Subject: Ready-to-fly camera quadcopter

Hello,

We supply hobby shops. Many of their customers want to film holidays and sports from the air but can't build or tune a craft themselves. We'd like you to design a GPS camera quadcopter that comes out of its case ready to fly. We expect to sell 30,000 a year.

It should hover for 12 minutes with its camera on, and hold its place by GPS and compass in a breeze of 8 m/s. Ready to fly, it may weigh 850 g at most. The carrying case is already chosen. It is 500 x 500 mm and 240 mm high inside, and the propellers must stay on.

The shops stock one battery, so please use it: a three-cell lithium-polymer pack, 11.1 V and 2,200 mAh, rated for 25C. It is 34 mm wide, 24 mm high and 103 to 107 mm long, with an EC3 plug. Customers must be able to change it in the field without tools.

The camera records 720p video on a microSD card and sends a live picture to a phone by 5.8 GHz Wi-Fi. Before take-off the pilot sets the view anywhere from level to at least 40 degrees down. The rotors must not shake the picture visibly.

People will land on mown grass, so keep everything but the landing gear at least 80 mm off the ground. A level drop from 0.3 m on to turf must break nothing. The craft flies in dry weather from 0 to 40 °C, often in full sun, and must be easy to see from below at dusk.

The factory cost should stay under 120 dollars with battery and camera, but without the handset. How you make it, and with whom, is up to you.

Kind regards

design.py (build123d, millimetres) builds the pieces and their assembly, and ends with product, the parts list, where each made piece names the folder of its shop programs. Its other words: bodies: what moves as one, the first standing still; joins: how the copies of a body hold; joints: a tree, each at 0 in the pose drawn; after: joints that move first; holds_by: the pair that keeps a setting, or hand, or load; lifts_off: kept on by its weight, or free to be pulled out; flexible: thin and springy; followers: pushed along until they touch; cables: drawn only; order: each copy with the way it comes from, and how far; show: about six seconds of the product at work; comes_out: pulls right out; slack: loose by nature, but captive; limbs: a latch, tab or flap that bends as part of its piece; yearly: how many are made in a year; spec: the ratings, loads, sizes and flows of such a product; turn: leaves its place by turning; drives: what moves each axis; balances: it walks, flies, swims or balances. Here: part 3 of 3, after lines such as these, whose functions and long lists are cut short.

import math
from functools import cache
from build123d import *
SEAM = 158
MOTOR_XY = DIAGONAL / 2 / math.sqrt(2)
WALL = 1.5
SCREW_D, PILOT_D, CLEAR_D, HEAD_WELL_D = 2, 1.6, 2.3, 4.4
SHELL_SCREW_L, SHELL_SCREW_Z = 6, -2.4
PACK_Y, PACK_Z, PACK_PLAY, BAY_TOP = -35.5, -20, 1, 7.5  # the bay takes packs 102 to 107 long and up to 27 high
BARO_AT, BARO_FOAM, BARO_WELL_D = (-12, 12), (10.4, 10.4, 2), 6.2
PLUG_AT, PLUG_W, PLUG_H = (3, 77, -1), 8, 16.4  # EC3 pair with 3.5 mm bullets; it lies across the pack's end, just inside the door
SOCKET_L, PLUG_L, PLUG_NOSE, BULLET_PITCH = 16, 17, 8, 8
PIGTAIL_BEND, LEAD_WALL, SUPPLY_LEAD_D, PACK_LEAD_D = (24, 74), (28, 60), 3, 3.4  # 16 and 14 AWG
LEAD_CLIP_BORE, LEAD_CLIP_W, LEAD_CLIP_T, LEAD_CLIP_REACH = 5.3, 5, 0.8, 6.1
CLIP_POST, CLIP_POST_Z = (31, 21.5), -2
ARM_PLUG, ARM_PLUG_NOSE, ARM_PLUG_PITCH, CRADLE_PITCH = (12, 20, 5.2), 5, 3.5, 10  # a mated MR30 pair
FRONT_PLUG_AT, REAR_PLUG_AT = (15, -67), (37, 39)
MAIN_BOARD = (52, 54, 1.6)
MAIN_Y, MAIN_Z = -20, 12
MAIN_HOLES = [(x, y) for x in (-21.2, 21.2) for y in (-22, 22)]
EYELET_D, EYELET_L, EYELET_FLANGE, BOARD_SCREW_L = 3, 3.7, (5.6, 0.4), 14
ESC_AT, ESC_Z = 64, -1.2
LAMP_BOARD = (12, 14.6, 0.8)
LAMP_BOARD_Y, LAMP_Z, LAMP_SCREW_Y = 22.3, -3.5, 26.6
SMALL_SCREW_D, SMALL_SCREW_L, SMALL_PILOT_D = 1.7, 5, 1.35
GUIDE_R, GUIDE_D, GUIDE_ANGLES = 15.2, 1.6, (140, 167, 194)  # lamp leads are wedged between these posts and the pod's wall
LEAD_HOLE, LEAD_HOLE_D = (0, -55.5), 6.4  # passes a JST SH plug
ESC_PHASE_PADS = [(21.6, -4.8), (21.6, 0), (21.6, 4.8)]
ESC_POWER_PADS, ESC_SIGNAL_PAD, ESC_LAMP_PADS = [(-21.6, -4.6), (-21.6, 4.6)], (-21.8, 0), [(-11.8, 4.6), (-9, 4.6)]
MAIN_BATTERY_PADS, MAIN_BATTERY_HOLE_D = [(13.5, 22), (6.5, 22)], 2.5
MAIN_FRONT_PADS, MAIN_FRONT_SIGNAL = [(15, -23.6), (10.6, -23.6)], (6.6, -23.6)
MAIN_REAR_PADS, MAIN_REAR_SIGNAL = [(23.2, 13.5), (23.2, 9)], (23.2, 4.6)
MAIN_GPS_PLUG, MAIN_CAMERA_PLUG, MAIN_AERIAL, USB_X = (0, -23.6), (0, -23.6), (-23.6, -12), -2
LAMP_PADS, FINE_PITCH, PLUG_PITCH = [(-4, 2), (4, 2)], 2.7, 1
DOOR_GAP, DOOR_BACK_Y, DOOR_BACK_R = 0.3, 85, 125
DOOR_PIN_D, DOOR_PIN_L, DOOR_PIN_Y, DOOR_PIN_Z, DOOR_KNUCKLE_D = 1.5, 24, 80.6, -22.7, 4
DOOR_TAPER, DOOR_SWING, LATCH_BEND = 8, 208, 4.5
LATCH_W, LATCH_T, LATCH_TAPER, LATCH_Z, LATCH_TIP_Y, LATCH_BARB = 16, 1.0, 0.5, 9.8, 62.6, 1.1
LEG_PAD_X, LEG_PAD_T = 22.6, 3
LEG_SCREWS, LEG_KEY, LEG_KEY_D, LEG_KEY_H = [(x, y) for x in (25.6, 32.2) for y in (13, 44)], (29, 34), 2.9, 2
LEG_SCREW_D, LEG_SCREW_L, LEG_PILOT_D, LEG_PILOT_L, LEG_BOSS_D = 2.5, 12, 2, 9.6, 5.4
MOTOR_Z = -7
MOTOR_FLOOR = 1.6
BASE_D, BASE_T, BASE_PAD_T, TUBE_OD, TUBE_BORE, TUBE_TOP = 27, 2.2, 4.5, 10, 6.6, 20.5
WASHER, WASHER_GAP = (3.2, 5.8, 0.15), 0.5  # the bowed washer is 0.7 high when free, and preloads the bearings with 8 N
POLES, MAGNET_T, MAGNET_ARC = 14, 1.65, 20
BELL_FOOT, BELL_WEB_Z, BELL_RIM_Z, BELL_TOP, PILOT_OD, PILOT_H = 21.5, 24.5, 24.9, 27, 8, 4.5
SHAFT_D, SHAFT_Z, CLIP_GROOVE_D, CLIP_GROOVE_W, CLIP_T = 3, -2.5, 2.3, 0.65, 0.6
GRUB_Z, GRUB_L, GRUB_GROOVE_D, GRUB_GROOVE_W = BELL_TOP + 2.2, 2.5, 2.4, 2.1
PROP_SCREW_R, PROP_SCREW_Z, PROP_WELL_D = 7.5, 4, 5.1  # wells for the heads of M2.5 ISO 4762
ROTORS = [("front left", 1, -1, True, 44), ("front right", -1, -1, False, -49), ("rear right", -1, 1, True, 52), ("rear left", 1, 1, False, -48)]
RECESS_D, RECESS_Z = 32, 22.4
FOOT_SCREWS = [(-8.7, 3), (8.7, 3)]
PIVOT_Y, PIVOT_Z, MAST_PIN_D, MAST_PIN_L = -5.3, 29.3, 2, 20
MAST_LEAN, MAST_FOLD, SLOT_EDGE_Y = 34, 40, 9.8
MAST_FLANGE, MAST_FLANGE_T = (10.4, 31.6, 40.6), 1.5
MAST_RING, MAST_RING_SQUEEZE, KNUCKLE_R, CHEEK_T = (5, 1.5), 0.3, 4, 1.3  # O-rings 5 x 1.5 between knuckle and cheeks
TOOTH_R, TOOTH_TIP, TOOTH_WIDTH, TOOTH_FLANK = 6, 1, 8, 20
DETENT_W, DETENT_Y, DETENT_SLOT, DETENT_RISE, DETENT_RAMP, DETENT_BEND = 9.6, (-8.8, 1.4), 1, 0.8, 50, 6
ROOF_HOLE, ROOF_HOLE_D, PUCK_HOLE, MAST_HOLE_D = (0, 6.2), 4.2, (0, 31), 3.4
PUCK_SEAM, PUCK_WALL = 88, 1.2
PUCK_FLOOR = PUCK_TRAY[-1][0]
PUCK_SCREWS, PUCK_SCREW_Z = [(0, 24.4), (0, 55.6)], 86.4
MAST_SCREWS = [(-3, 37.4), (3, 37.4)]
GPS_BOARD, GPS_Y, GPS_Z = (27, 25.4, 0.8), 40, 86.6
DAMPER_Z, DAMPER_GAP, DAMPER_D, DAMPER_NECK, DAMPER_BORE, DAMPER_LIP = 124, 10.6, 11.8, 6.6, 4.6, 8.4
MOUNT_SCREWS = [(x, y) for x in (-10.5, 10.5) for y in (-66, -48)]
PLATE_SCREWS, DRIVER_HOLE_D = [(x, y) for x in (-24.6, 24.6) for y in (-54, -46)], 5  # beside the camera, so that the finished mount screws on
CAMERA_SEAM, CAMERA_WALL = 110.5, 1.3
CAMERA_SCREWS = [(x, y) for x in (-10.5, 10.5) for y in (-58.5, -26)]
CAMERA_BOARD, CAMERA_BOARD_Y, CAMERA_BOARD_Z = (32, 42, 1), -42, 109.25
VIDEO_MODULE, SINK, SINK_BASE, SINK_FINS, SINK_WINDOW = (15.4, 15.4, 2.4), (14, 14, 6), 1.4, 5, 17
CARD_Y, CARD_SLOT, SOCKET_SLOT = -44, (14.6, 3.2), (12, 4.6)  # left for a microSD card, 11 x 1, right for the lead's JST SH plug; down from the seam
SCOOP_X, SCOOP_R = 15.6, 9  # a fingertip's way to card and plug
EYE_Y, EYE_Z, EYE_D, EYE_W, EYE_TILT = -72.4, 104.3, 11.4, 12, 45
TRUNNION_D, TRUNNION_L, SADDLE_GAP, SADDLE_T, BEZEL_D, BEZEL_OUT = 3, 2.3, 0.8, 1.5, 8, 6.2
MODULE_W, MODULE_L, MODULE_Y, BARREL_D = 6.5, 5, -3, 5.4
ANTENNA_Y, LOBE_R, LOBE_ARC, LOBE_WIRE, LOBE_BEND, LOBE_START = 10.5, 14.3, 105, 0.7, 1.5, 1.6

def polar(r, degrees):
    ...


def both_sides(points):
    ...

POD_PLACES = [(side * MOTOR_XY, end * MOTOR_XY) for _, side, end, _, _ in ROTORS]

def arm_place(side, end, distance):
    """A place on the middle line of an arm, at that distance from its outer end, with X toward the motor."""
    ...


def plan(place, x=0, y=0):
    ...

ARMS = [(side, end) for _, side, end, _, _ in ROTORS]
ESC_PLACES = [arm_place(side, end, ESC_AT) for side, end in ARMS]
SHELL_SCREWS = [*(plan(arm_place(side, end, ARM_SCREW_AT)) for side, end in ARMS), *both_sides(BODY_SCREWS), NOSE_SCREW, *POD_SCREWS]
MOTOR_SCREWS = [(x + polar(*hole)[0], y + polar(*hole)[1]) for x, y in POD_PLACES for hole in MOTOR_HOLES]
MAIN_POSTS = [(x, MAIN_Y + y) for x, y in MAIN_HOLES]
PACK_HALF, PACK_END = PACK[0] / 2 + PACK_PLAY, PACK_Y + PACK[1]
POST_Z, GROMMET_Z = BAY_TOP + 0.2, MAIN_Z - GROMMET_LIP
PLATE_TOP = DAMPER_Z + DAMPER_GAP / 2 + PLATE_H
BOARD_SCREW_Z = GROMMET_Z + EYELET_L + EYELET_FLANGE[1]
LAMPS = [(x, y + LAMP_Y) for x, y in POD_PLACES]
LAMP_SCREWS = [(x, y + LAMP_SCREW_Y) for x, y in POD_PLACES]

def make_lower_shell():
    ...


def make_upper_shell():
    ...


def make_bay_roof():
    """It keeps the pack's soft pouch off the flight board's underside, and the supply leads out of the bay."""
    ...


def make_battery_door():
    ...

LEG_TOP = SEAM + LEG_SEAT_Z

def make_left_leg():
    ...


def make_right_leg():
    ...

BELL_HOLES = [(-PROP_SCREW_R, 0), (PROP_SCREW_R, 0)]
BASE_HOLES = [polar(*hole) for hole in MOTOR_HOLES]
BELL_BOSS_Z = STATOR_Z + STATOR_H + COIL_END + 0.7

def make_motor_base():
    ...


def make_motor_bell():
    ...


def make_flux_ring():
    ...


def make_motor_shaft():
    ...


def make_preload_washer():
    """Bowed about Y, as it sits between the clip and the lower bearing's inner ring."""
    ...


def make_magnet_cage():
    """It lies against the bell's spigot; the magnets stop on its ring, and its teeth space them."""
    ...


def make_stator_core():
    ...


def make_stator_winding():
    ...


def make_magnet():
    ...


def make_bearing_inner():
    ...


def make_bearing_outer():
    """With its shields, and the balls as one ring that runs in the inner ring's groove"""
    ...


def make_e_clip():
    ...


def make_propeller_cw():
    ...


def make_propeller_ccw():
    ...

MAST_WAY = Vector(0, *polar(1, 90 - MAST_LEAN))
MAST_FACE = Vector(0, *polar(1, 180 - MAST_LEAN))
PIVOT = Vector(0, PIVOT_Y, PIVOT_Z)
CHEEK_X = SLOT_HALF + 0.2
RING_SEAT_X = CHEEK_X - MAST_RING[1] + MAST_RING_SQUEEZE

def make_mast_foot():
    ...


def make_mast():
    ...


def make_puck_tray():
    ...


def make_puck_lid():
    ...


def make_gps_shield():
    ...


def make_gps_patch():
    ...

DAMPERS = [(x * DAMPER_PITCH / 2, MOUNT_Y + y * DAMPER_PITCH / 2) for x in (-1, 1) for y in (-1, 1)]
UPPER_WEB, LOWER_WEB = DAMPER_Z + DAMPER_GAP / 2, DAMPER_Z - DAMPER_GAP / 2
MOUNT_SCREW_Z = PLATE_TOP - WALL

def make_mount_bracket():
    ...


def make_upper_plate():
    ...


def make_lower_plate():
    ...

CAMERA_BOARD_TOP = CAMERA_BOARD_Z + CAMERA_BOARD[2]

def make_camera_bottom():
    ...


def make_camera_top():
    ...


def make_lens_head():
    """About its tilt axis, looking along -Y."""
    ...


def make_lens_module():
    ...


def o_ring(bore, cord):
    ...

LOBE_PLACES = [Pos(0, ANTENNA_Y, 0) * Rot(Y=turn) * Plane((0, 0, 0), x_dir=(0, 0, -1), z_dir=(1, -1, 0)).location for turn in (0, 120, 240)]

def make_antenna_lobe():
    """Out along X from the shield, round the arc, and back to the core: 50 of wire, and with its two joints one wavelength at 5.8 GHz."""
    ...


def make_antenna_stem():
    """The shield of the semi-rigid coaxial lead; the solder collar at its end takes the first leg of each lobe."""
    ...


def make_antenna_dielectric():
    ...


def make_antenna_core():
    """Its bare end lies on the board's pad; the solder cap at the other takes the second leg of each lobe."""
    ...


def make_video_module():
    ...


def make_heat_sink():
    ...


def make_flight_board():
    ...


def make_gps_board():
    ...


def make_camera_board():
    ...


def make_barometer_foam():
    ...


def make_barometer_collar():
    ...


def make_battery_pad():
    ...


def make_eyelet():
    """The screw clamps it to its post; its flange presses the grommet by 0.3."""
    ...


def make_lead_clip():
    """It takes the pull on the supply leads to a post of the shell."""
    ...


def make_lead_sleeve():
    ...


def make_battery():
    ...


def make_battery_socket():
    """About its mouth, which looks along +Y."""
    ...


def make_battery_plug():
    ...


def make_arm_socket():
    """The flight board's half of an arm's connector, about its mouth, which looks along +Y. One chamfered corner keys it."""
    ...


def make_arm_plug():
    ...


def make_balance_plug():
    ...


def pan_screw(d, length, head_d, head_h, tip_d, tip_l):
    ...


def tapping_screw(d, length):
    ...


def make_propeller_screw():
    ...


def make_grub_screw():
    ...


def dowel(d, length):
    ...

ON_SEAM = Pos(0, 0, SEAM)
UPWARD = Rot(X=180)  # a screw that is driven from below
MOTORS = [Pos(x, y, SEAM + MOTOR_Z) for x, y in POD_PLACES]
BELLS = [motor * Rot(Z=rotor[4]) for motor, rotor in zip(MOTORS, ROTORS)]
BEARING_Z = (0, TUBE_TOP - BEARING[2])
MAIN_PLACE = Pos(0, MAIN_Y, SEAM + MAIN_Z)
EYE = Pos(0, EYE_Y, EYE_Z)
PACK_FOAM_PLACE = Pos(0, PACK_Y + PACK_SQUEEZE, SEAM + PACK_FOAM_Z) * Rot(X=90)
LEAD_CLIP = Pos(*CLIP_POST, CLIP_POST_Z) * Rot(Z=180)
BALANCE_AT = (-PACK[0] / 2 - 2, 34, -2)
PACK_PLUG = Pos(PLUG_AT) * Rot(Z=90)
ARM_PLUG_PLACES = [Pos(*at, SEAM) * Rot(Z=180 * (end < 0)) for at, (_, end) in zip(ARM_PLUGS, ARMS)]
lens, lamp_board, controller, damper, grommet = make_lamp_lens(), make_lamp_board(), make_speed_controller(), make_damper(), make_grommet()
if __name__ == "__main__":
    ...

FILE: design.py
    base, bell, flux_ring, shaft, magnet = make_motor_base(), make_motor_bell(), make_flux_ring(), make_motor_shaft(), make_magnet()
    core, winding, inner, outer, clip, grub = make_stator_core(), make_stator_winding(), make_bearing_inner(), make_bearing_outer(), make_e_clip(), make_grub_screw()
    clockwise, anticlockwise, lobe, eyelet = make_propeller_cw(), make_propeller_ccw(), make_antenna_lobe(), make_eyelet()
    ring, mast_ring = o_ring(TRUNNION_D, 1), o_ring(*MAST_RING)
    cage, washer, arm_socket, arm_plug = make_magnet_cage(), make_preload_washer(), make_arm_socket(), make_arm_plug()
    screw_6, screw_8, screw_14 = (tapping_screw(SCREW_D, length) for length in (SHELL_SCREW_L, 8, BOARD_SCREW_L))
    small_screw, leg_screw = tapping_screw(SMALL_SCREW_D, SMALL_SCREW_L), tapping_screw(LEG_SCREW_D, LEG_SCREW_L)
    motor_screw, propeller_screw = pan_screw(3, 6, 5.6, 2.4, 2.3, 0.35), make_propeller_screw()
    assembly = Compound(children=[
        ON_SEAM * make_lower_shell(),  # Lower shell-1
        ON_SEAM * make_upper_shell(),  # Upper shell-1
        *[Pos(*at, SEAM + SHELL_SCREW_Z) * UPWARD * screw_6 for at in SHELL_SCREWS],  # Shell screw
        ON_SEAM * make_battery_door(),  # Battery door-1
        Pos(-DOOR_PIN_L / 2, DOOR_PIN_Y, SEAM + DOOR_PIN_Z) * Rot(Y=90) * dowel(DOOR_PIN_D, DOOR_PIN_L),  # Door pin-1
        Location() * make_left_leg(),  # Left leg-1
        Location() * make_right_leg(),  # Right leg-1

        *[Pos(*at, LEG_TOP - LEG_PAD_T) * UPWARD * leg_screw for at in both_sides(LEG_SCREWS)],  # Leg screw
        *[Pos(*at, SEAM) * lens for at in LAMPS],  # Lamp lens
        *[Pos(x, y + LAMP_BOARD_Y, SEAM + LAMP_Z) * lamp_board for x, y in POD_PLACES],  # Lamp board
        *[Pos(*at, SEAM + LAMP_Z + LAMP_BOARD[2]) * small_screw for at in LAMP_SCREWS],  # Lamp screw
        *[motor * base for motor in MOTORS],  # Motor base
        *[motor * core for motor in MOTORS],  # Stator core
        *[motor * winding for motor in MOTORS],  # Stator winding
        *[motor * Pos(Z=z) * outer for motor in MOTORS for z in BEARING_Z],  # Bearing outer ring
        *[place * Pos(Z=z) * inner for place in BELLS for z in BEARING_Z],  # Bearing inner ring
        *[place * bell for place in BELLS],  # Motor bell
        *[place * flux_ring for place in BELLS],  # Flux ring
        *[place * cage for place in BELLS],  # Magnet cage
        *[place * Rot(Z=360 * k / POLES) * magnet for place in BELLS for k in range(POLES)],  # Magnet
        *[place * shaft for place in BELLS],  # Motor shaft
        *[place * Pos(0, GRUB_GROOVE_D / 2 + GRUB_L, GRUB_Z) * Rot(X=-90) * grub for place in BELLS],  # Grub screw
        *[place * Pos(Z=-WASHER_GAP) * washer for place in BELLS],  # Preload washer
        *[place * Pos(Z=-WASHER_GAP - CLIP_T) * clip for place in BELLS],  # Shaft clip
        *[Pos(*at, SEAM + MOTOR_Z - MOTOR_FLOOR) * UPWARD * motor_screw for at in MOTOR_SCREWS],  # Motor screw
        *[place * Pos(Z=BELL_TOP) * clockwise for place in BELLS[0::2]],  # Propeller CW
        *[place * Pos(Z=BELL_TOP) * anticlockwise for place in BELLS[1::2]],  # Propeller CCW
        *[place * Pos(*at, BELL_TOP + PROP_SCREW_Z) * propeller_screw for place in BELLS for at in BELL_HOLES],  # Propeller screw
        *[Pos(Z=SEAM + ESC_Z) * place * controller for place in ESC_PLACES],  # Speed controller
        *[place * arm_socket for place in ARM_PLUG_PLACES],  # Arm socket
        *[place * arm_plug for place in ARM_PLUG_PLACES],  # Arm plug
        ON_SEAM * make_bay_roof(),  # Bay roof-1
        MAIN_PLACE * make_flight_board(),  # Flight board-1
        MAIN_PLACE * Pos(*BARO_AT, MAIN_BOARD[2]) * make_barometer_collar(),  # Barometer collar-1
        MAIN_PLACE * Pos(*BARO_AT, MAIN_BOARD[2] + BARO_FOAM[2]) * make_barometer_foam(),  # Barometer foam-1
        *[MAIN_PLACE * Pos(*at) * grommet for at in MAIN_HOLES],  # Grommet
        *[Pos(*at, SEAM + GROMMET_Z) * eyelet for at in MAIN_POSTS],  # Eyelet
        ON_SEAM * LEAD_CLIP * make_lead_clip(),  # Lead clip-1
        Pos(*CLIP_POST, SEAM + CLIP_POST_Z + 2 * LEAD_CLIP_T) * screw_6,  # Clip screw-1
        *[Pos(*at, SEAM + BOARD_SCREW_Z) * screw_14 for at in MAIN_POSTS],  # Board screw
        PACK_FOAM_PLACE * make_battery_pad(),  # Battery pad-1
        ON_SEAM * PACK_PLUG * make_battery_socket(),  # Battery socket-1
        Pos(0, PACK_Y, SEAM + PACK_Z) * make_battery(),  # Battery-1
        ON_SEAM * PACK_PLUG * make_battery_plug(),  # Battery plug-1
        ON_SEAM * Pos(BALANCE_AT) * make_balance_plug(),  # Balance plug-1
        Pos(*ROOF_HOLE, SEAM + RECESS_Z - WALL) * make_lead_sleeve(),  # Lead sleeve-1
        ON_SEAM * make_mast_foot(),  # Mast foot-1
        *[Pos(*at, SEAM + RECESS_Z - WALL) * UPWARD * screw_8 for at in FOOT_SCREWS],  # Foot screw
        *[Pos(side * (RING_SEAT_X + CHEEK_X) / 2, PIVOT_Y, SEAM + PIVOT_Z) * Rot(Y=90) * mast_ring for side in (1, -1)],  # Mast ring
        Pos(-MAST_PIN_L / 2, PIVOT_Y, SEAM + PIVOT_Z) * Rot(Y=90) * dowel(MAST_PIN_D, MAST_PIN_L),  # Mast pin-1
        ON_SEAM * make_mast(),  # Mast-1
        ON_SEAM * make_puck_tray(),  # Puck tray-1
        ON_SEAM * make_puck_lid(),  # Puck lid-1
        Pos(0, GPS_Y, SEAM + PUCK_FLOOR + PUCK_WALL) * make_gps_shield(),  # GPS shield-1
        Pos(0, GPS_Y, SEAM + GPS_Z) * make_gps_board(),  # GPS board-1
        Pos(0, GPS_Y, SEAM + GPS_Z + GPS_BOARD[2]) * make_gps_patch(),  # GPS patch-1
        *[Pos(*at, SEAM + PUCK_SCREW_Z) * UPWARD * small_screw for at in PUCK_SCREWS],  # Puck screw
        *[Pos(*at, SEAM + PUCK_FLOOR - MAST_FLANGE_T) * UPWARD * small_screw for at in MAST_SCREWS],  # Mast screw
        Location() * make_mount_bracket(),  # Mount bracket-1
        *[Pos(*at, PLATE_TOP) * UPWARD * screw_6 for at in MOUNT_SCREWS],  # Bracket screw
        Location() * make_upper_plate(),  # Upper damper plate-1
        *[Pos(*at, MOUNT_SCREW_Z) * UPWARD * screw_6 for at in PLATE_SCREWS],  # Mount screw
        *[Pos(*at, DAMPER_Z) * damper for at in DAMPERS],  # Damper
        Location() * make_lower_plate(),  # Lower damper plate-1
        Location() * make_camera_top(),  # Camera top-1
        Location() * make_camera_bottom(),  # Camera bottom-1
        Pos(0, CAMERA_BOARD_Y, CAMERA_BOARD_Z) * make_camera_board(),  # Camera board-1
        Pos(0, CAMERA_BOARD_Y, CAMERA_BOARD_TOP) * make_video_module(),  # Video module-1
        Pos(0, CAMERA_BOARD_Y, CAMERA_BOARD_TOP + VIDEO_MODULE[2]) * make_heat_sink(),  # Heat sink-1
        *[Pos(*at, LOWER_WEB) * screw_14 for at in CAMERA_SCREWS],  # Camera screw
        EYE * make_lens_head(),  # Lens head-1
        EYE * make_lens_module(),  # Lens module-1
        *[EYE * Pos(X=side * (EYE_W + SADDLE_GAP) / 2) * Rot(Y=90) * ring for side in (1, -1)],  # Friction ring
        Pos(Z=CAMERA_SEAM) * make_antenna_stem(),  # Antenna stem-1
        Pos(Z=CAMERA_SEAM) * make_antenna_dielectric(),  # Antenna dielectric-1
        Pos(Z=CAMERA_SEAM) * make_antenna_core(),  # Antenna core-1
        *[Pos(Z=CAMERA_SEAM) * place * lobe for place in LOBE_PLACES],  # Antenna lobe
    ])


# ================================================================ wiring
def copies(name, count, first=1):
    return [f"{name}-{k}" for k in range(first, first + count)]


def lead(d, colour, points, body="frame", lift=SEAM):
    """A cable through points (x, y, z) or (body, x, y, z), with heights from the seam."""
    spots = [Vector(*p[-3:]) + Vector(0, 0, lift) for p in points]
    ways = [(b - a).normalized() for a, b in zip(spots, spots[1:])]
    ways = [ways[0], *((a + b).normalized() for a, b in zip(ways, ways[1:])), ways[-1]]
    return {"d": d, "finish": f"{colour} rubber", "through": [[p[0] if len(p) > 3 else body, [round(v, 2) for v in spot], [round(v, 3) for v in way]] for p, spot, way in zip(points, spots, ways)]}


def ribbon(d, colours, points, spread, twist=99):
    """Cores side by side toward +X, and toward -Y from the point of the twist on; at the far end they fan out to pads that stand spread apart."""
    moved = lambda k, p, by: (*p[:-3], p[-3] + by * (k < twist), p[-2] - by * (k >= twist), p[-1])
    steps = [k - (len(colours) - 1) / 2 for k in range(len(colours))]
    return [lead(d, colour, [moved(k, p, step * (d if k < len(points) - 1 else spread)) for k, p in enumerate(points)]) for step, colour in zip(steps, colours)]


def arm_leads(side, end):
    """Three phases to the motor, the lamp's pair, and power and signal from the flight board through the arm's connector."""
    along = lambda at, off, z: (*plan(arm_place(side, end, at), 0, off), z)
    on_board = lambda x, y, z=0.1: (*plan(arm_place(side, end, ESC_AT), x, y), z)
    centre = Vector(side * MOTOR_XY, end * MOTOR_XY)
    leads = []
    for (x, y), near, past, colour in zip(ESC_PHASE_PADS, (-2, 0, 2), (-3.8, 3.6, 5.2), ("black", "red", "yellow")):
        coil = centre + (Vector(*along(9, near, 0)) - centre).normalized() * 9
        leads.append(lead(1.3, colour, [(coil.X, coil.Y, -1.3), along(9, near, -1.5), along(21, 0.7 * past, 0), along(33, past, 2), on_board(x, y, 0.5)]))
    mouth = Vector(*along(8, 0, 0)) - centre
    turn = math.degrees(math.atan2(mouth.Y, side * mouth.X)) % 360
    rim = lambda angle, r, z: (centre.X + side * polar(r, angle)[0], centre.Y + polar(r, angle)[1], z)
    for (x, y), pad_on_esc, colour, up in zip(LAMP_PADS, ESC_LAMP_PADS, ("red", "black"), (0, 0.9)):
        bend = [rim(angle, GUIDE_R + 1.5, up - (3.2 if k else 1.4)) for k, angle in enumerate(GUIDE_ANGLES) if angle < turn - 15]
        across_board = [rim(96, 23.4, up - 0.4)] * (side * x > 0)
        round_boss = [rim(113, 23, up + 0.6), rim(126.5, 22.1, up + 1), rim(135, 19.8, up + 0.9)]
        lamp = [(centre.X + x, centre.Y + LAMP_BOARD_Y + y, LAMP_Z + LAMP_BOARD[2] + 0.1), *across_board, *round_boss, *bend]
        off = side * (4.6 - up)
        leads.append(lead(0.8, colour, [*lamp, along(11, side * 5.6, up - 1.4), along(21, side * 5, 1.4 + up), along(33, off, 3.6), along(52, 0.6 * off, 3 + 0.8 * up), along(64, 1.5, 2.8 + up), on_board(*pad_on_esc, 0.2)]))
    pads = sorted([*ESC_POWER_PADS, ESC_SIGNAL_PAD], key=lambda p: side * end * p[1])
    for k, (x, y) in enumerate(pads):
        d, colour = (1.0, "white") if (x, y) == ESC_SIGNAL_PAD else (1.7, "red" if (x, y) == ESC_POWER_PADS[1] else "black")
        plug_x, plug_y = FRONT_PLUG_AT if end < 0 else REAR_PLUG_AT
        pole, half = plug_x - (k - 1) * ARM_PLUG_PITCH, ARM_PLUG[1] / 2
        if end < 0:
            px, py = MAIN_FRONT_SIGNAL if d < 1.5 else MAIN_FRONT_PADS[colour == "black"]
            to_plug = [(pole + 5, -87 - 3.4 * k, 1.6), (pole, plug_y - half - 4, 0.2)]
            to_board = [(pole, plug_y + half + 3, 0.6), ((pole + px) / 2, -48.5, (5, 2.6, 7.4)[k]), (px, MAIN_Y + py - 0.8, MAIN_Z - 2.4)]
        else:
            px, py = MAIN_REAR_SIGNAL if d < 1.5 else MAIN_REAR_PADS[colour == "black"]
            x0, z0 = ((35.6, 1.6), (34.6, 3.8), (33.6, 1.4))[k]
            to_plug = [(pole + 1.5, 58 + 1.5 * k, 1.6), (pole, plug_y + half + 3, 0.2)]
            to_board = [(pole, plug_y - half - 3, 0.3), (x0 + 1.4, 16, z0), (x0, 1, z0 + 1), (29.5, MAIN_Y + py + 2, 6.5), (px + 1.8, MAIN_Y + py, MAIN_Z - 2.2)]
        sided = lambda points: [(side * x, y, z) for x, y, z in points]
        leads.append(lead(d, colour, [on_board(x, y, 0.6), *sided([*to_plug, (pole, plug_y + end * half, 0)])]))
        leads.append(lead(d, colour, sided([(pole, plug_y - end * half, 0), *to_board, (px, MAIN_Y + py, MAIN_Z - 0.5)])))
    return leads


def up_mast(s):
    p = PIVOT + MAST_WAY * s - MAST_FACE * 0.6
    return ("mast", p.X, p.Y, p.Z)


def supply_lead(colour, pole, way_out, pad_on_board):
    """The pigtail: from the socket round the pack's corner, along the bay and through the clip, to the flight board.
    With the door open it straightens, and the socket stands outside the tail, clear of the pack."""
    (x, y, z), (clip_x, clip_y) = PLUG_AT, CLIP_POST
    z, held = z + pole * BULLET_PITCH / 2, CLIP_POST_Z + LEAD_CLIP_BORE / 2 + LEAD_CLIP_T + 1.35 * pole
    way_in = [("pigtail", x + SOCKET_L, y, z), (24.2, 74.6, z), (26.8, 68, z), (25.6, 48, z), (clip_x - LEAD_CLIP_REACH, 33, held - 0.6)]
    clip = [(clip_x - LEAD_CLIP_REACH, clip_y + step, held) for step in (3, 0, -3)]
    return lead(SUPPLY_LEAD_D, colour, [*way_in, *clip, *way_out, (pad_on_board[0], MAIN_Y + pad_on_board[1], MAIN_TOP + 0.9)])


def pack_lead(colour, pole, turn_y):
    """A stock lead, 80 long: out of the pack's end, by a bight in the right side of the bay, and back to its plug."""
    x, y, z = PLUG_AT
    out, back = z - pole * 5.5, z + pole * BULLET_PITCH / 2
    bight = [(-22.8, 64, out), (-22.4, turn_y + 8, out), (-24.6, turn_y, z), (-27, turn_y + 8, z + pole * 5.5), (-27.2, 66, back)]
    return lead(PACK_LEAD_D, colour, [(-11, PACK_END + 1, out), (-17, PACK_END + 1.8, out), (-21.4, 69, out), *bight, (-25, 73.4, back), (-19.5, 76.7, back), ("pack plug", x - PLUG_L, y, back)], "battery")


MAIN_TOP = MAIN_Z + MAIN_BOARD[2]
# Rails: the pack gives 11.1 V, 9 A hovering and 35 A at full throttle, through the EC3 pair and 16 AWG to the flight board's planes.
# Such a pack has no guard of its own: the flight board fuses each arm (15 A) and its own supply (2 A), and lands the craft at 10.6 V
# or when its thermistor over the pack is hot. The pack is charged outside, by a balancing charger.
# 3.3 V, 0.1 A (a step-down of its own, fed by the pack or by the USB socket in the bay): processor, gyroscope, barometer, receiver.
# 5 V, 1 A (step-down on the flight board): beeper, mast lead and, through a resettable fuse, the camera; a short there doesn't reach the 3.3 V.
# Each motor takes 8.7 A at most from its own 10 A speed controller; back-EMF commutation, no encoder or brake. Motor (three phases), lamp (a pair)
# and controller are soldered into one set on the bench, which takes power (20 AWG) and signal from the flight board through one keyed connector.
# All four connectors are wired alike: plus at the keyed corner, signal in the middle, minus.
# Camera: three wires, pin 1 to pin 1 (5 V, shutter, ground), plugged into the case's right side once the mount is on. Image sensor: a flex lead to the camera board.
# GPS and compass: six wires, with an I2C bus of their own, bonded into the mast's channel and threaded through the roof before their plug's housing goes on;
# There is no stop button: the handset disarms the drives, and the pack's plug, just inside the door, isolates them.
CABLES = [
    *(cable for side, end in ARMS for cable in arm_leads(side, end)),
    supply_lead("black", 1, [(23.4, 13.6, 8.5), (17.5, 12.6, 14.6), (10, 9.4, 16.8), (7, 5, 16.6)], MAIN_BATTERY_PADS[1]),
    supply_lead("red", -1, [(25.6, 12.6, 3.6), (23.6, 9.8, 10.5), (19, 9, 16), (15, 5.4, 16.8)], MAIN_BATTERY_PADS[0]),
    pack_lead("black", 1, 47), pack_lead("red", -1, 51),
    lead(1.4, "white", [(BALANCE_AT[0], BALANCE_AT[1] + 3.9, BALANCE_AT[2]), (BALANCE_AT[0], 52, -1), (BALANCE_AT[0], 67, -1), (-17.4, PACK_END + 1, -1), (-14, PACK_END + 0.5, -1)], "battery"),
    *ribbon(0.5, ["red", *["black"] * 5], [
        (MAIN_GPS_PLUG[0], MAIN_Y + MAIN_GPS_PLUG[1] - 2.5, MAIN_TOP + 1.4), (-1.5, -52, 13), (-5, -58, 4), (-5.5, -66, -1), (-5.5, -74, 2), (-5.5, -74, 8), (-5.5, -66, 10.5), (-5.5, -56, 15.2), (-5.5, -45, 18),
        (-4.5, -25, 18.4), (-2, -8, 17.4), (0, 2, 17), (0, 5.6, 18), (*ROOF_HOLE, RECESS_Z - 2), (*ROOF_HOLE, RECESS_Z + 1), (0, 5.2, 28.5), ("mast", 0, 3.6, 36), up_mast(20), up_mast(38), up_mast(56),
        ("mast", 0, PUCK_HOLE[1] - 0.4, PUCK_FLOOR - 1), ("mast", *PUCK_HOLE, PUCK_FLOOR + 2), ("mast", *PUCK_HOLE, GPS_Z - 0.2)], FINE_PITCH),
    *ribbon(0.8, ["black", "white", "red"], [
        (0, MAIN_Y + MAIN_CAMERA_PLUG[1] - 2.5, MAIN_Z - 1.4), (0, -52, 9.5), (0, -56.5, 2), (0, -56, -8), (*LEAD_HOLE, -18), (0, -55.5, -27), (-2.5, -55, -32), (-11, -50, -33), (-17, -42, -33.5), (-27, -39, -35),
        (-33.5, -40, -42), (-31, -42.5, -49), (-24, CARD_Y, -50.3), (-SCOOP_X, CARD_Y, CAMERA_BOARD_Z - 1.4 - SEAM)], PLUG_PITCH, 5),
    lead(0.3, "brown", [("lens", 0, EYE_Y + MODULE_Y + MODULE_L, EYE_Z), ("lens", 0, EYE_Y + 4, EYE_Z), (0, -65.5, 106.6), (0, -61, CAMERA_BOARD_Z - 0.5)], lift=0),
    # the receiver's wire aerial, a quarter wave at 2.4 GHz, whose far end is free
    lead(1.1, "grey", [(MAIN_AERIAL[0], MAIN_Y + MAIN_AERIAL[1], MAIN_TOP + 0.6), (-18.5, -35, 16.2), (-13.5, -46, 15.8), (-12, -58, 11.8)]),
]


# ================================================================ product
BLACK, ORANGE = "#1d1f20 plastic", "#f07a28 plastic"


def made(name, material, finish, **more):
    return {name: {"folder": name.lower().replace(" ", "_"), "material": material, "finish": finish, **more}}


def tapped(d, pitch, start, end):
    return {"male": False, "d": d, "pitch": pitch, "from": list(start), "to": list(end)}


def rotor_copies(k):
    propeller = f"Propeller {'CW' if ROTORS[k][3] else 'CCW'}-{k // 2 + 1}"
    return [propeller, *(f"{name}-{k + 1}" for name in ("Motor bell", "Flux ring", "Magnet cage", "Motor shaft", "Grub screw", "Preload washer", "Shaft clip")), *copies("Magnet", POLES, POLES * k + 1), *copies("Bearing inner ring", 2, 2 * k + 1), *copies("Propeller screw", 2, 2 * k + 1)]


def motor_joins(k):
    n = k + 1
    joins = [[f"Stator core-{n}", f"Motor base-{n}", "glue"], [f"Flux ring-{n}", f"Motor bell-{n}", "glue"], [f"Shaft clip-{n}", f"Motor shaft-{n}", "snap"]]
    joins += [[magnet, f"Flux ring-{n}", "glue"] for magnet in copies("Magnet", POLES, POLES * k + 1)]
    joins += [[f"Motor shaft-{n}", f"Motor bell-{n}", "press"], [f"Magnet cage-{n}", f"Flux ring-{n}", "glue"]]
    return joins + [[ring, f"Motor base-{n}", "press"] for ring in copies("Bearing outer ring", 2, 2 * k + 1)]


UP, DOWN, AFTWARD, LEFT = [0, 0, 1], [0, 0, -1], [0, 1, 0], [1, 0, 0]


def put(what, way=None, travel=0):
    return {"put": what if isinstance(what, list) else [what], **({"from": way, "travel": travel} if way else {})}


def motor_steps(k):
    n, angle = k + 1, ROTORS[k][4]
    rotor = [put(f"Motor bell-{n}"), put(f"Motor shaft-{n}", DOWN, 13), put(f"Grub screw-{n}", [*polar(1, angle + 90), 0], 5)]
    rotor += [put(f"Flux ring-{n}", DOWN, 30), put(f"Magnet cage-{n}", DOWN, 28), put(copies("Magnet", POLES, POLES * k + 1), DOWN, 24)]
    bearings = [put([f"Bearing outer ring-{2 * k + i}", f"Bearing inner ring-{2 * k + i}"], way, 7) for i, way in ((1, DOWN), (2, UP))]
    motor = [put(f"Motor base-{n}"), *bearings, put([f"Stator core-{n}", f"Stator winding-{n}"], UP, 18), put(f"@bell {n}", UP, 28), put(f"Preload washer-{n}", DOWN, 4), put(f"Shaft clip-{n}", [*polar(1, angle + 180), 0], 6)]
    return [{"group": f"bell {n}", "steps": rotor}, {"group": f"motor {n}", "steps": motor}]


DOOR_HINGE = [0, DOOR_PIN_Y, SEAM + DOOR_PIN_Z]
STATOR = "wound outrunner stator 22 x 11, 12 slots, 1100 rpm/V, 11.1 V 10 A"
BEARING_NAME = "ball bearing 693ZZ 3 x 8 x 4"
PACK_NAME = "lithium-polymer pack 3S 11.1 V 2200 mAh 25C with EC3 plug and balance plug"
ARM_PLUG_NAME = "MR30 keyed three-pole connector pair, 15 A"
COAX = "semi-rigid coaxial lead RG405, 50 ohm, stripped and tinned"
DOOR_OPEN = {"latch": LATCH_BEND, "door": DOOR_SWING}

product = {
    "name": "GPS camera quadcopter, 350 class",
    "yearly": 30000,
    "pieces": {
        **made("Lower shell", "PC-ABS", BLACK), **made("Upper shell", "PC-ABS", BLACK), **made("Battery door", "PC-ABS", BLACK), **made("Bay roof", "PC-ABS", BLACK),
        **made("Left leg", "PA6-GF30", BLACK), **made("Right leg", "PA6-GF30", BLACK), **made("Lamp lens", "PC", "white plastic"),
        **made("Motor base", "aluminium A380", "black paint", threads=[tapped(3, 0.5, (x, y, 0), (x, y, BASE_PAD_T)) for x, y in BASE_HOLES]),
        **made("Motor bell", "aluminium A380", "black paint", threads=[*(tapped(2.5, 0.45, (x, y, BELL_TOP), (x, y, BELL_BOSS_Z)) for x, y in BELL_HOLES), tapped(2, 0.4, (0, PILOT_OD / 2, GRUB_Z), (0, SHAFT_D / 2, GRUB_Z))]),
        **made("Flux ring", "mild steel S235", "black paint"), **made("Magnet cage", "PA6-GF30", BLACK), **made("Motor shaft", "stainless steel 420", "stainless steel"),
        **made("Propeller CW", "PA6-GF30", ORANGE), **made("Propeller CCW", "PA6-GF30", ORANGE),
        **made("Mast foot", "ASA", ORANGE), **made("Mast", "PA6-GF30", BLACK), **made("Puck tray", "ASA", BLACK), **made("Puck lid", "ASA", ORANGE),
        **made("GPS shield", "copper", "copper"),
        **made("Mount bracket", "ABS", BLACK), **made("Upper damper plate", "ABS", BLACK), **made("Lower damper plate", "ABS", BLACK), **made("Damper", "silicone", "black rubber"),
        **made("Camera top", "ABS", BLACK), **made("Camera bottom", "ABS", BLACK), **made("Lens head", "ABS", BLACK), **made("Antenna lobe", "brass C260", "gold"),
        **made("Battery pad", "foam", "black foam"), **made("Barometer collar", "foam", "black foam"), **made("Barometer foam", "foam", "black foam"),
        **made("Flight board", "FR4", "green"), **made("Speed controller", "FR4", "green"), **made("Lamp board", "FR4", "green"), **made("GPS board", "FR4", "green"), **made("Camera board", "FR4", "green"),
        "Stator core": {"bought": STATOR, "material": "electrical steel M270-35A", "finish": "steel", "grams": 14},
        "Stator winding": {"bought": STATOR, "material": "copper", "finish": "copper", "grams": 7},
        "Magnet": {"bought": "NdFeB arc magnet N42SH 11 x 4.3 x 1.6", "material": "steel", "finish": "nickel", "grams": 0.57},
        "Bearing outer ring": {"bought": BEARING_NAME, "material": "bearing steel 100Cr6", "finish": "steel", "grams": 0.55},
        "Bearing inner ring": {"bought": BEARING_NAME, "material": "bearing steel 100Cr6", "finish": "steel", "grams": 0.25},
        "Battery": {"bought": PACK_NAME, "material": "plastic", "finish": "#2a4fb0 plastic", "grams": 174},
        "Battery plug": {"bought": PACK_NAME, "material": "PA6", "finish": "#2f7fe0 plastic", "grams": 4},
        "Balance plug": {"bought": PACK_NAME, "material": "PA6", "finish": "white plastic", "grams": 0.5},
        "Battery socket": {"bought": "EC3 device connector, 3.5 mm bullets, 60 A", "material": "PA6", "finish": "#2f7fe0 plastic", "grams": 3},
        "GPS patch": {"bought": "ceramic patch antenna 25 x 25 x 2, GPS L1", "material": "ceramic", "finish": "#c9b79a plastic", "grams": 5.5},
        "Lens module": {"bought": "720p camera module 6.5 x 6.5 with lens and flex lead, 3.3 V 0.2 W", "material": "plastic", "finish": "black plastic", "grams": 0.6},
        "Video module": {"bought": "RTL8735B camera module, H.264 encoder with memory and 5.8 GHz Wi-Fi, 3.3 V 1 W", "material": "FR4", "finish": "nickel", "grams": 1.2},
        "Heat sink": {"bought": "aluminium heat sink 14 x 14 x 6 with thermal tape", "material": "aluminium 6063-T6", "finish": "black paint", "grams": 1.6},
        "Antenna stem": {"bought": COAX, "material": "copper", "finish": "gold", "grams": 0.5},
        "Antenna dielectric": {"bought": COAX, "material": "PTFE", "finish": "white plastic", "grams": 0.15},
        "Antenna core": {"bought": COAX, "material": "copper", "finish": "gold", "grams": 0.1},
        "Arm socket": {"bought": ARM_PLUG_NAME, "material": "PA6", "finish": "#e8c020 plastic", "grams": 1.1},
        "Arm plug": {"bought": ARM_PLUG_NAME, "material": "PA6", "finish": "#e8c020 plastic", "grams": 1.1},
        "Preload washer": {"bought": "bowed spring washer 3.2 x 5.8 x 0.15, free height 0.7", "material": "spring steel", "finish": "steel", "grams": 0.02, "flexible": True},
        "Grommet": {"bought": "silicone grommet 6 x 4, bore 3, for a 1.6 mm board", "material": "silicone", "finish": "#3070c0 rubber", "grams": 0.1},
        "Eyelet": {"bought": "brass eyelet 3 x 3.7, flange 5.6, for an M2 grommet", "material": "brass", "finish": "brass", "grams": 0.15},
        "Lead clip": {"bought": "nylon P-clip, bore 5.3, 5 wide, for M2", "material": "PA6", "finish": "white plastic", "grams": 0.1},
        "Lead sleeve": {"bought": "silicone cable grommet, bore 3, for a 1.5 mm wall", "material": "silicone", "finish": "black rubber", "grams": 0.05},
        "Friction ring": {"bought": "ORING 3x1"},
        "Mast ring": {"bought": "ORING 5x1.5"},
        "Shaft clip": {"bought": "DIN6799 2.3", "flexible": True},
        "Grub screw": {"bought": "ISO4026 M2x2.5 with locking patch"},
        # the pins' knurled ends stand 0.1 proud and bite into the plastic; they are drawn plain
        "Door pin": {"bought": f"knurled pin {DOOR_PIN_D} x {DOOR_PIN_L}", "material": "stainless steel 304", "finish": "stainless steel"},
        "Mast pin": {"bought": f"knurled pin {MAST_PIN_D} x {MAST_PIN_L}", "material": "stainless steel 304", "finish": "stainless steel"},
        "Motor screw": {"bought": "ISO7045 M3x6 with locking patch", "finish": "blackened steel"},
        "Propeller screw": {"bought": "ISO4762 M2.5x8 with locking patch", "finish": "blackened steel"},
        **{f"{name} screw": {"bought": f"TAPPING {size}", "finish": "blackened steel"} for name, size in dict(Shell="2x6", Leg="2.5x12", Board="2x14", Clip="2x6", Foot="2x8", Bracket="2x6", Mount="2x6", Camera="2x14", Lamp="1.7x5", Puck="1.7x5", Mast="1.7x5").items()},
    },
    "bodies": {
        "frame": ["Lower shell-1"],
        **{f"{rotor[0]} rotor": rotor_copies(k) for k, rotor in enumerate(ROTORS)},
        "mast": ["Mast-1", "Puck tray-1", "Puck lid-1", "GPS shield-1", "GPS board-1", "GPS patch-1", *copies("Puck screw", 2), *copies("Mast screw", 2), *copies("Mast ring", 2)],
        "lens": ["Lens head-1", "Lens module-1", *copies("Friction ring", 2)],
        "door": ["Battery door-1"],
        "battery": ["Battery-1", "Balance plug-1"],
        "pack plug": ["Battery plug-1"],
        "pigtail": ["Battery socket-1"],
    },
    "joins": [
        *(join for k in range(4) for join in motor_joins(k)),
        ["Door pin-1", "Lower shell-1", "press"], ["Mast pin-1", "Mast foot-1", "press"],
        *([socket, "Lower shell-1", "glue"] for socket in copies("Arm socket", 4)),
        ["Battery pad-1", "Lower shell-1", "glue"], ["Barometer collar-1", "Flight board-1", "glue"], ["Barometer foam-1", "Barometer collar-1", "glue"],
        ["GPS shield-1", "Puck tray-1", "glue"], ["Lens module-1", "Lens head-1", "glue"],
        ["GPS patch-1", "GPS board-1", "glue"],  # by its tape; its feed pin is soldered from below
        ["Video module-1", "Camera board-1", "solder"], ["Heat sink-1", "Video module-1", "glue"],
        *([damper, plate, "snap"] for damper in copies("Damper", 4) for plate in ("Upper damper plate-1", "Lower damper plate-1")),
        *([piece, f"Antenna {pole}-1", "solder"] for piece in (*copies("Antenna lobe", 3), "Camera board-1") for pole in ("stem", "core")),
    ],
    "joints": [
        *({"name": f"{name} rotor", "type": "hinge", "on": "frame", "moves": f"{name} rotor", "at": [side * MOTOR_XY, end * MOTOR_XY, SEAM + MOTOR_Z + TUBE_TOP / 2], "axis": DOWN if clockwise else UP} for name, side, end, clockwise, _ in ROTORS),
        {"name": "mast", "type": "hinge", "on": "frame", "moves": "mast", "at": [0, PIVOT_Y, SEAM + PIVOT_Z], "axis": [-1, 0, 0], "range": [0, MAST_FOLD], "holds_by": ["Mast ring-1", "Mast foot-1"]},
        {"name": "lens tilt", "type": "hinge", "on": "frame", "moves": "lens", "at": [0, EYE_Y, EYE_Z], "axis": LEFT, "range": [0, EYE_TILT], "holds_by": ["Friction ring-1", "Camera bottom-1"]},
        {"name": "door", "type": "hinge", "on": "frame", "moves": "door", "at": DOOR_HINGE, "axis": [-1, 0, 0], "range": [0, DOOR_SWING], "after": {"latch": LATCH_BEND}, "holds_by": ["Battery door-1", "Upper shell-1"]},
        # the EC3 pair hangs on its leads: it is parted, and the pigtail turned out of the pack's way
        {"name": "pack plug", "type": "slide", "on": "battery", "moves": "pack plug", "at": [*PLUG_AT[:2], SEAM + PLUG_AT[2]], "axis": [-1, 0, 0], "range": [0, PLUG_NOSE + 1], "comes_out": True, "after": DOOR_OPEN},
        {"name": "pigtail", "type": "hinge", "on": "frame", "moves": "pigtail", "at": [*PIGTAIL_BEND, SEAM + PLUG_AT[2]], "axis": DOWN, "range": [0, 90], "slack": True, "after": {**DOOR_OPEN, "pack plug": PLUG_NOSE + 1}},
        # the pack rests on its rails between the side ribs, with headroom for a thicker one
        {"name": "battery", "type": "slide", "on": "frame", "moves": "battery", "at": [0, PACK_Y, SEAM + PACK_Z], "axis": AFTWARD, "range": [0, 122], "comes_out": True, "lifts_off": True, "after": {**DOOR_OPEN, "pack plug": PLUG_NOSE + 1, "pigtail": 90}, "holds_by": ["Battery-1", "Battery door-1"]},
    ],
    "limbs": [
        {"name": "latch", "of": "Battery door-1", "box": [[-LATCH_W / 2 - 0.1, LATCH_TIP_Y - 0.5, LATCH_Z - LATCH_TAPER - 0.3], [LATCH_W / 2 + 0.1, DOOR_BACK_Y - 2.2, LATCH_Z + LATCH_T + LATCH_BARB + 0.3]], "at": [0, DOOR_BACK_Y - 2.2, SEAM + LATCH_Z + LATCH_T / 2], "axis": LEFT, "range": [0, LATCH_BEND]},
        {"name": "detent", "of": "Upper shell-1", "box": [[-DETENT_W / 2 - 0.4, DETENT_Y[0] - 0.4, RECESS_Z - WALL - 0.2], [DETENT_W / 2 + 0.4, DETENT_Y[1], PIVOT_Z - TOOTH_R + DETENT_RISE + 0.2]], "at": [0, DETENT_Y[1], SEAM + RECESS_Z - WALL / 2], "axis": LEFT, "range": [0, DETENT_BEND]},
    ],
    "followers": [{"joint": "detent", "between": ["detent", "Mast-1"], "toward": -1}],
    "drives": [{"joint": f"{rotor[0]} rotor", "by": [f"Stator core-{k + 1}", f"Flux ring-{k + 1}"], "rated": 0.05, "peak": 0.07, "speed": 8500 * 6} for k, rotor in enumerate(ROTORS)],
    "balances": True,
    "cables": CABLES,
    "order": [
        *(step for k in range(4) for step in motor_steps(k)),
        {"group": "flight board", "steps": [put("Flight board-1"), put(copies("Grommet", 4), UP, 6), put(copies("Eyelet", 4), UP, 6), put("Barometer collar-1", UP, 8), put("Barometer foam-1", UP, 8)]},
        {"group": "mast", "steps": [
            put("Puck tray-1"), put("GPS shield-1", UP, 8), put("GPS board-1", UP, 8), put("GPS patch-1", UP, 8), put("Puck lid-1", UP, 10), put(copies("Puck screw", 2), DOWN, 12),
            put("Mast-1", DOWN, 8), put(copies("Mast screw", 2), DOWN, 8), put("Mast ring-1", LEFT, 5), put("Mast ring-2", [-1, 0, 0], 5),
            {"put": ["Mast foot-1"], "path": [[0, -5, 0], [0, 0, -14]]}, put("Mast pin-1", LEFT, 26)]},
        {"group": "roof", "steps": [put("Upper shell-1"), put("Lead sleeve-1", UP, 6), put("@mast", UP, 12), put(copies("Foot screw", 2), DOWN, 32)]},

        {"group": "lens", "steps": [put("Lens head-1"), put("Lens module-1", AFTWARD, 12), put("Friction ring-1", LEFT, 6), put("Friction ring-2", [-1, 0, 0], 6)]},
        {"group": "camera board", "steps": [put("Camera board-1"), put("Video module-1", UP, 6), put("Heat sink-1", UP, 6), put(["Antenna stem-1", "Antenna dielectric-1", "Antenna core-1"], UP, 6), *(put(lobe, list((place * Pos(*polar(1, LOBE_ARC / 2))).position - place.position), 8) for lobe, place in zip(copies("Antenna lobe", 3), LOBE_PLACES))]},
        # the dampers are pulled through both plates on the bench, where their far sides are open
        {"group": "camera", "steps": [put("Lower damper plate-1"), put(copies("Damper", 4), UP, 8), put("Upper damper plate-1", UP, 8), put("Camera top-1", DOWN, 12), put("@camera board", DOWN, 12), put("@lens", DOWN, 14), put("Camera bottom-1", DOWN, 18), put(copies("Camera screw", 4), UP, 32)]},
        put("Lower shell-1"), put(copies("Lamp lens", 4), UP, 22), put(copies("Lamp board", 4), UP, 8), put(copies("Lamp screw", 4), UP, 10),
        *(put(f"@motor {k + 1}", UP, 14) for k in range(4)), put(copies("Motor screw", 16), DOWN, 14),
        put(copies("Speed controller", 4), UP, 8), put("Battery pad-1", UP, 24), put("Bay roof-1", UP, 8), put("@flight board", UP, 10), put(copies("Board screw", 4), UP, 18),
        put([*copies("Arm socket", 4), *copies("Arm plug", 4)], UP, 10), put("Lead clip-1", UP, 12), put("Clip screw-1", UP, 12),
        put("@roof", UP, 30), put(copies("Shell screw", len(SHELL_SCREWS)), DOWN, 28),
        put("Left leg-1", DOWN, 8), put("Right leg-1", DOWN, 8), put(copies("Leg screw", 2 * len(LEG_SCREWS)), DOWN, 16),
        put("Mount bracket-1", DOWN, 8), put(copies("Bracket screw", 4), DOWN, 10), put("@camera", DOWN, 8), put(copies("Mount screw", 4), DOWN, 30),
        put([*copies("Propeller CW", 2), *copies("Propeller CCW", 2)], UP, 10), put(copies("Propeller screw", 8), UP, 16),
        # the door is really pinned first, and the pack goes in last, through the open door
        put(["Battery-1", "Balance plug-1"], AFTWARD, 122), put("Battery socket-1", AFTWARD, 12), {"put": ["Battery plug-1"], "path": [[-PLUG_NOSE - 1, 0, 0], [0, 12, 0]]},
        {**put("Battery door-1", AFTWARD, 24), "turn": {"at": DOOR_HINGE, "axis": [-1, 0, 0], "angle": 70}}, put("Door pin-1", LEFT, 28),
    ],
    "show": [
        {"move": {"mast": MAST_FOLD}, "seconds": 0.6},
        {"move": {"mast": 0, "lens tilt": 45}, "seconds": 0.9},
        {"light": True, "seconds": 0.3},
        {"move": {f"{rotor[0]} rotor": 540 for rotor in ROTORS}, "seconds": 1.4},
        {"move": {**{f"{rotor[0]} rotor": 3600 for rotor in ROTORS}, "lens tilt": 0}, "seconds": 3, "steady": True},
    ],
    "spec": {"grams": 750, "volts": 11.1, "watts": 100, "run_hours": 0.2},
}
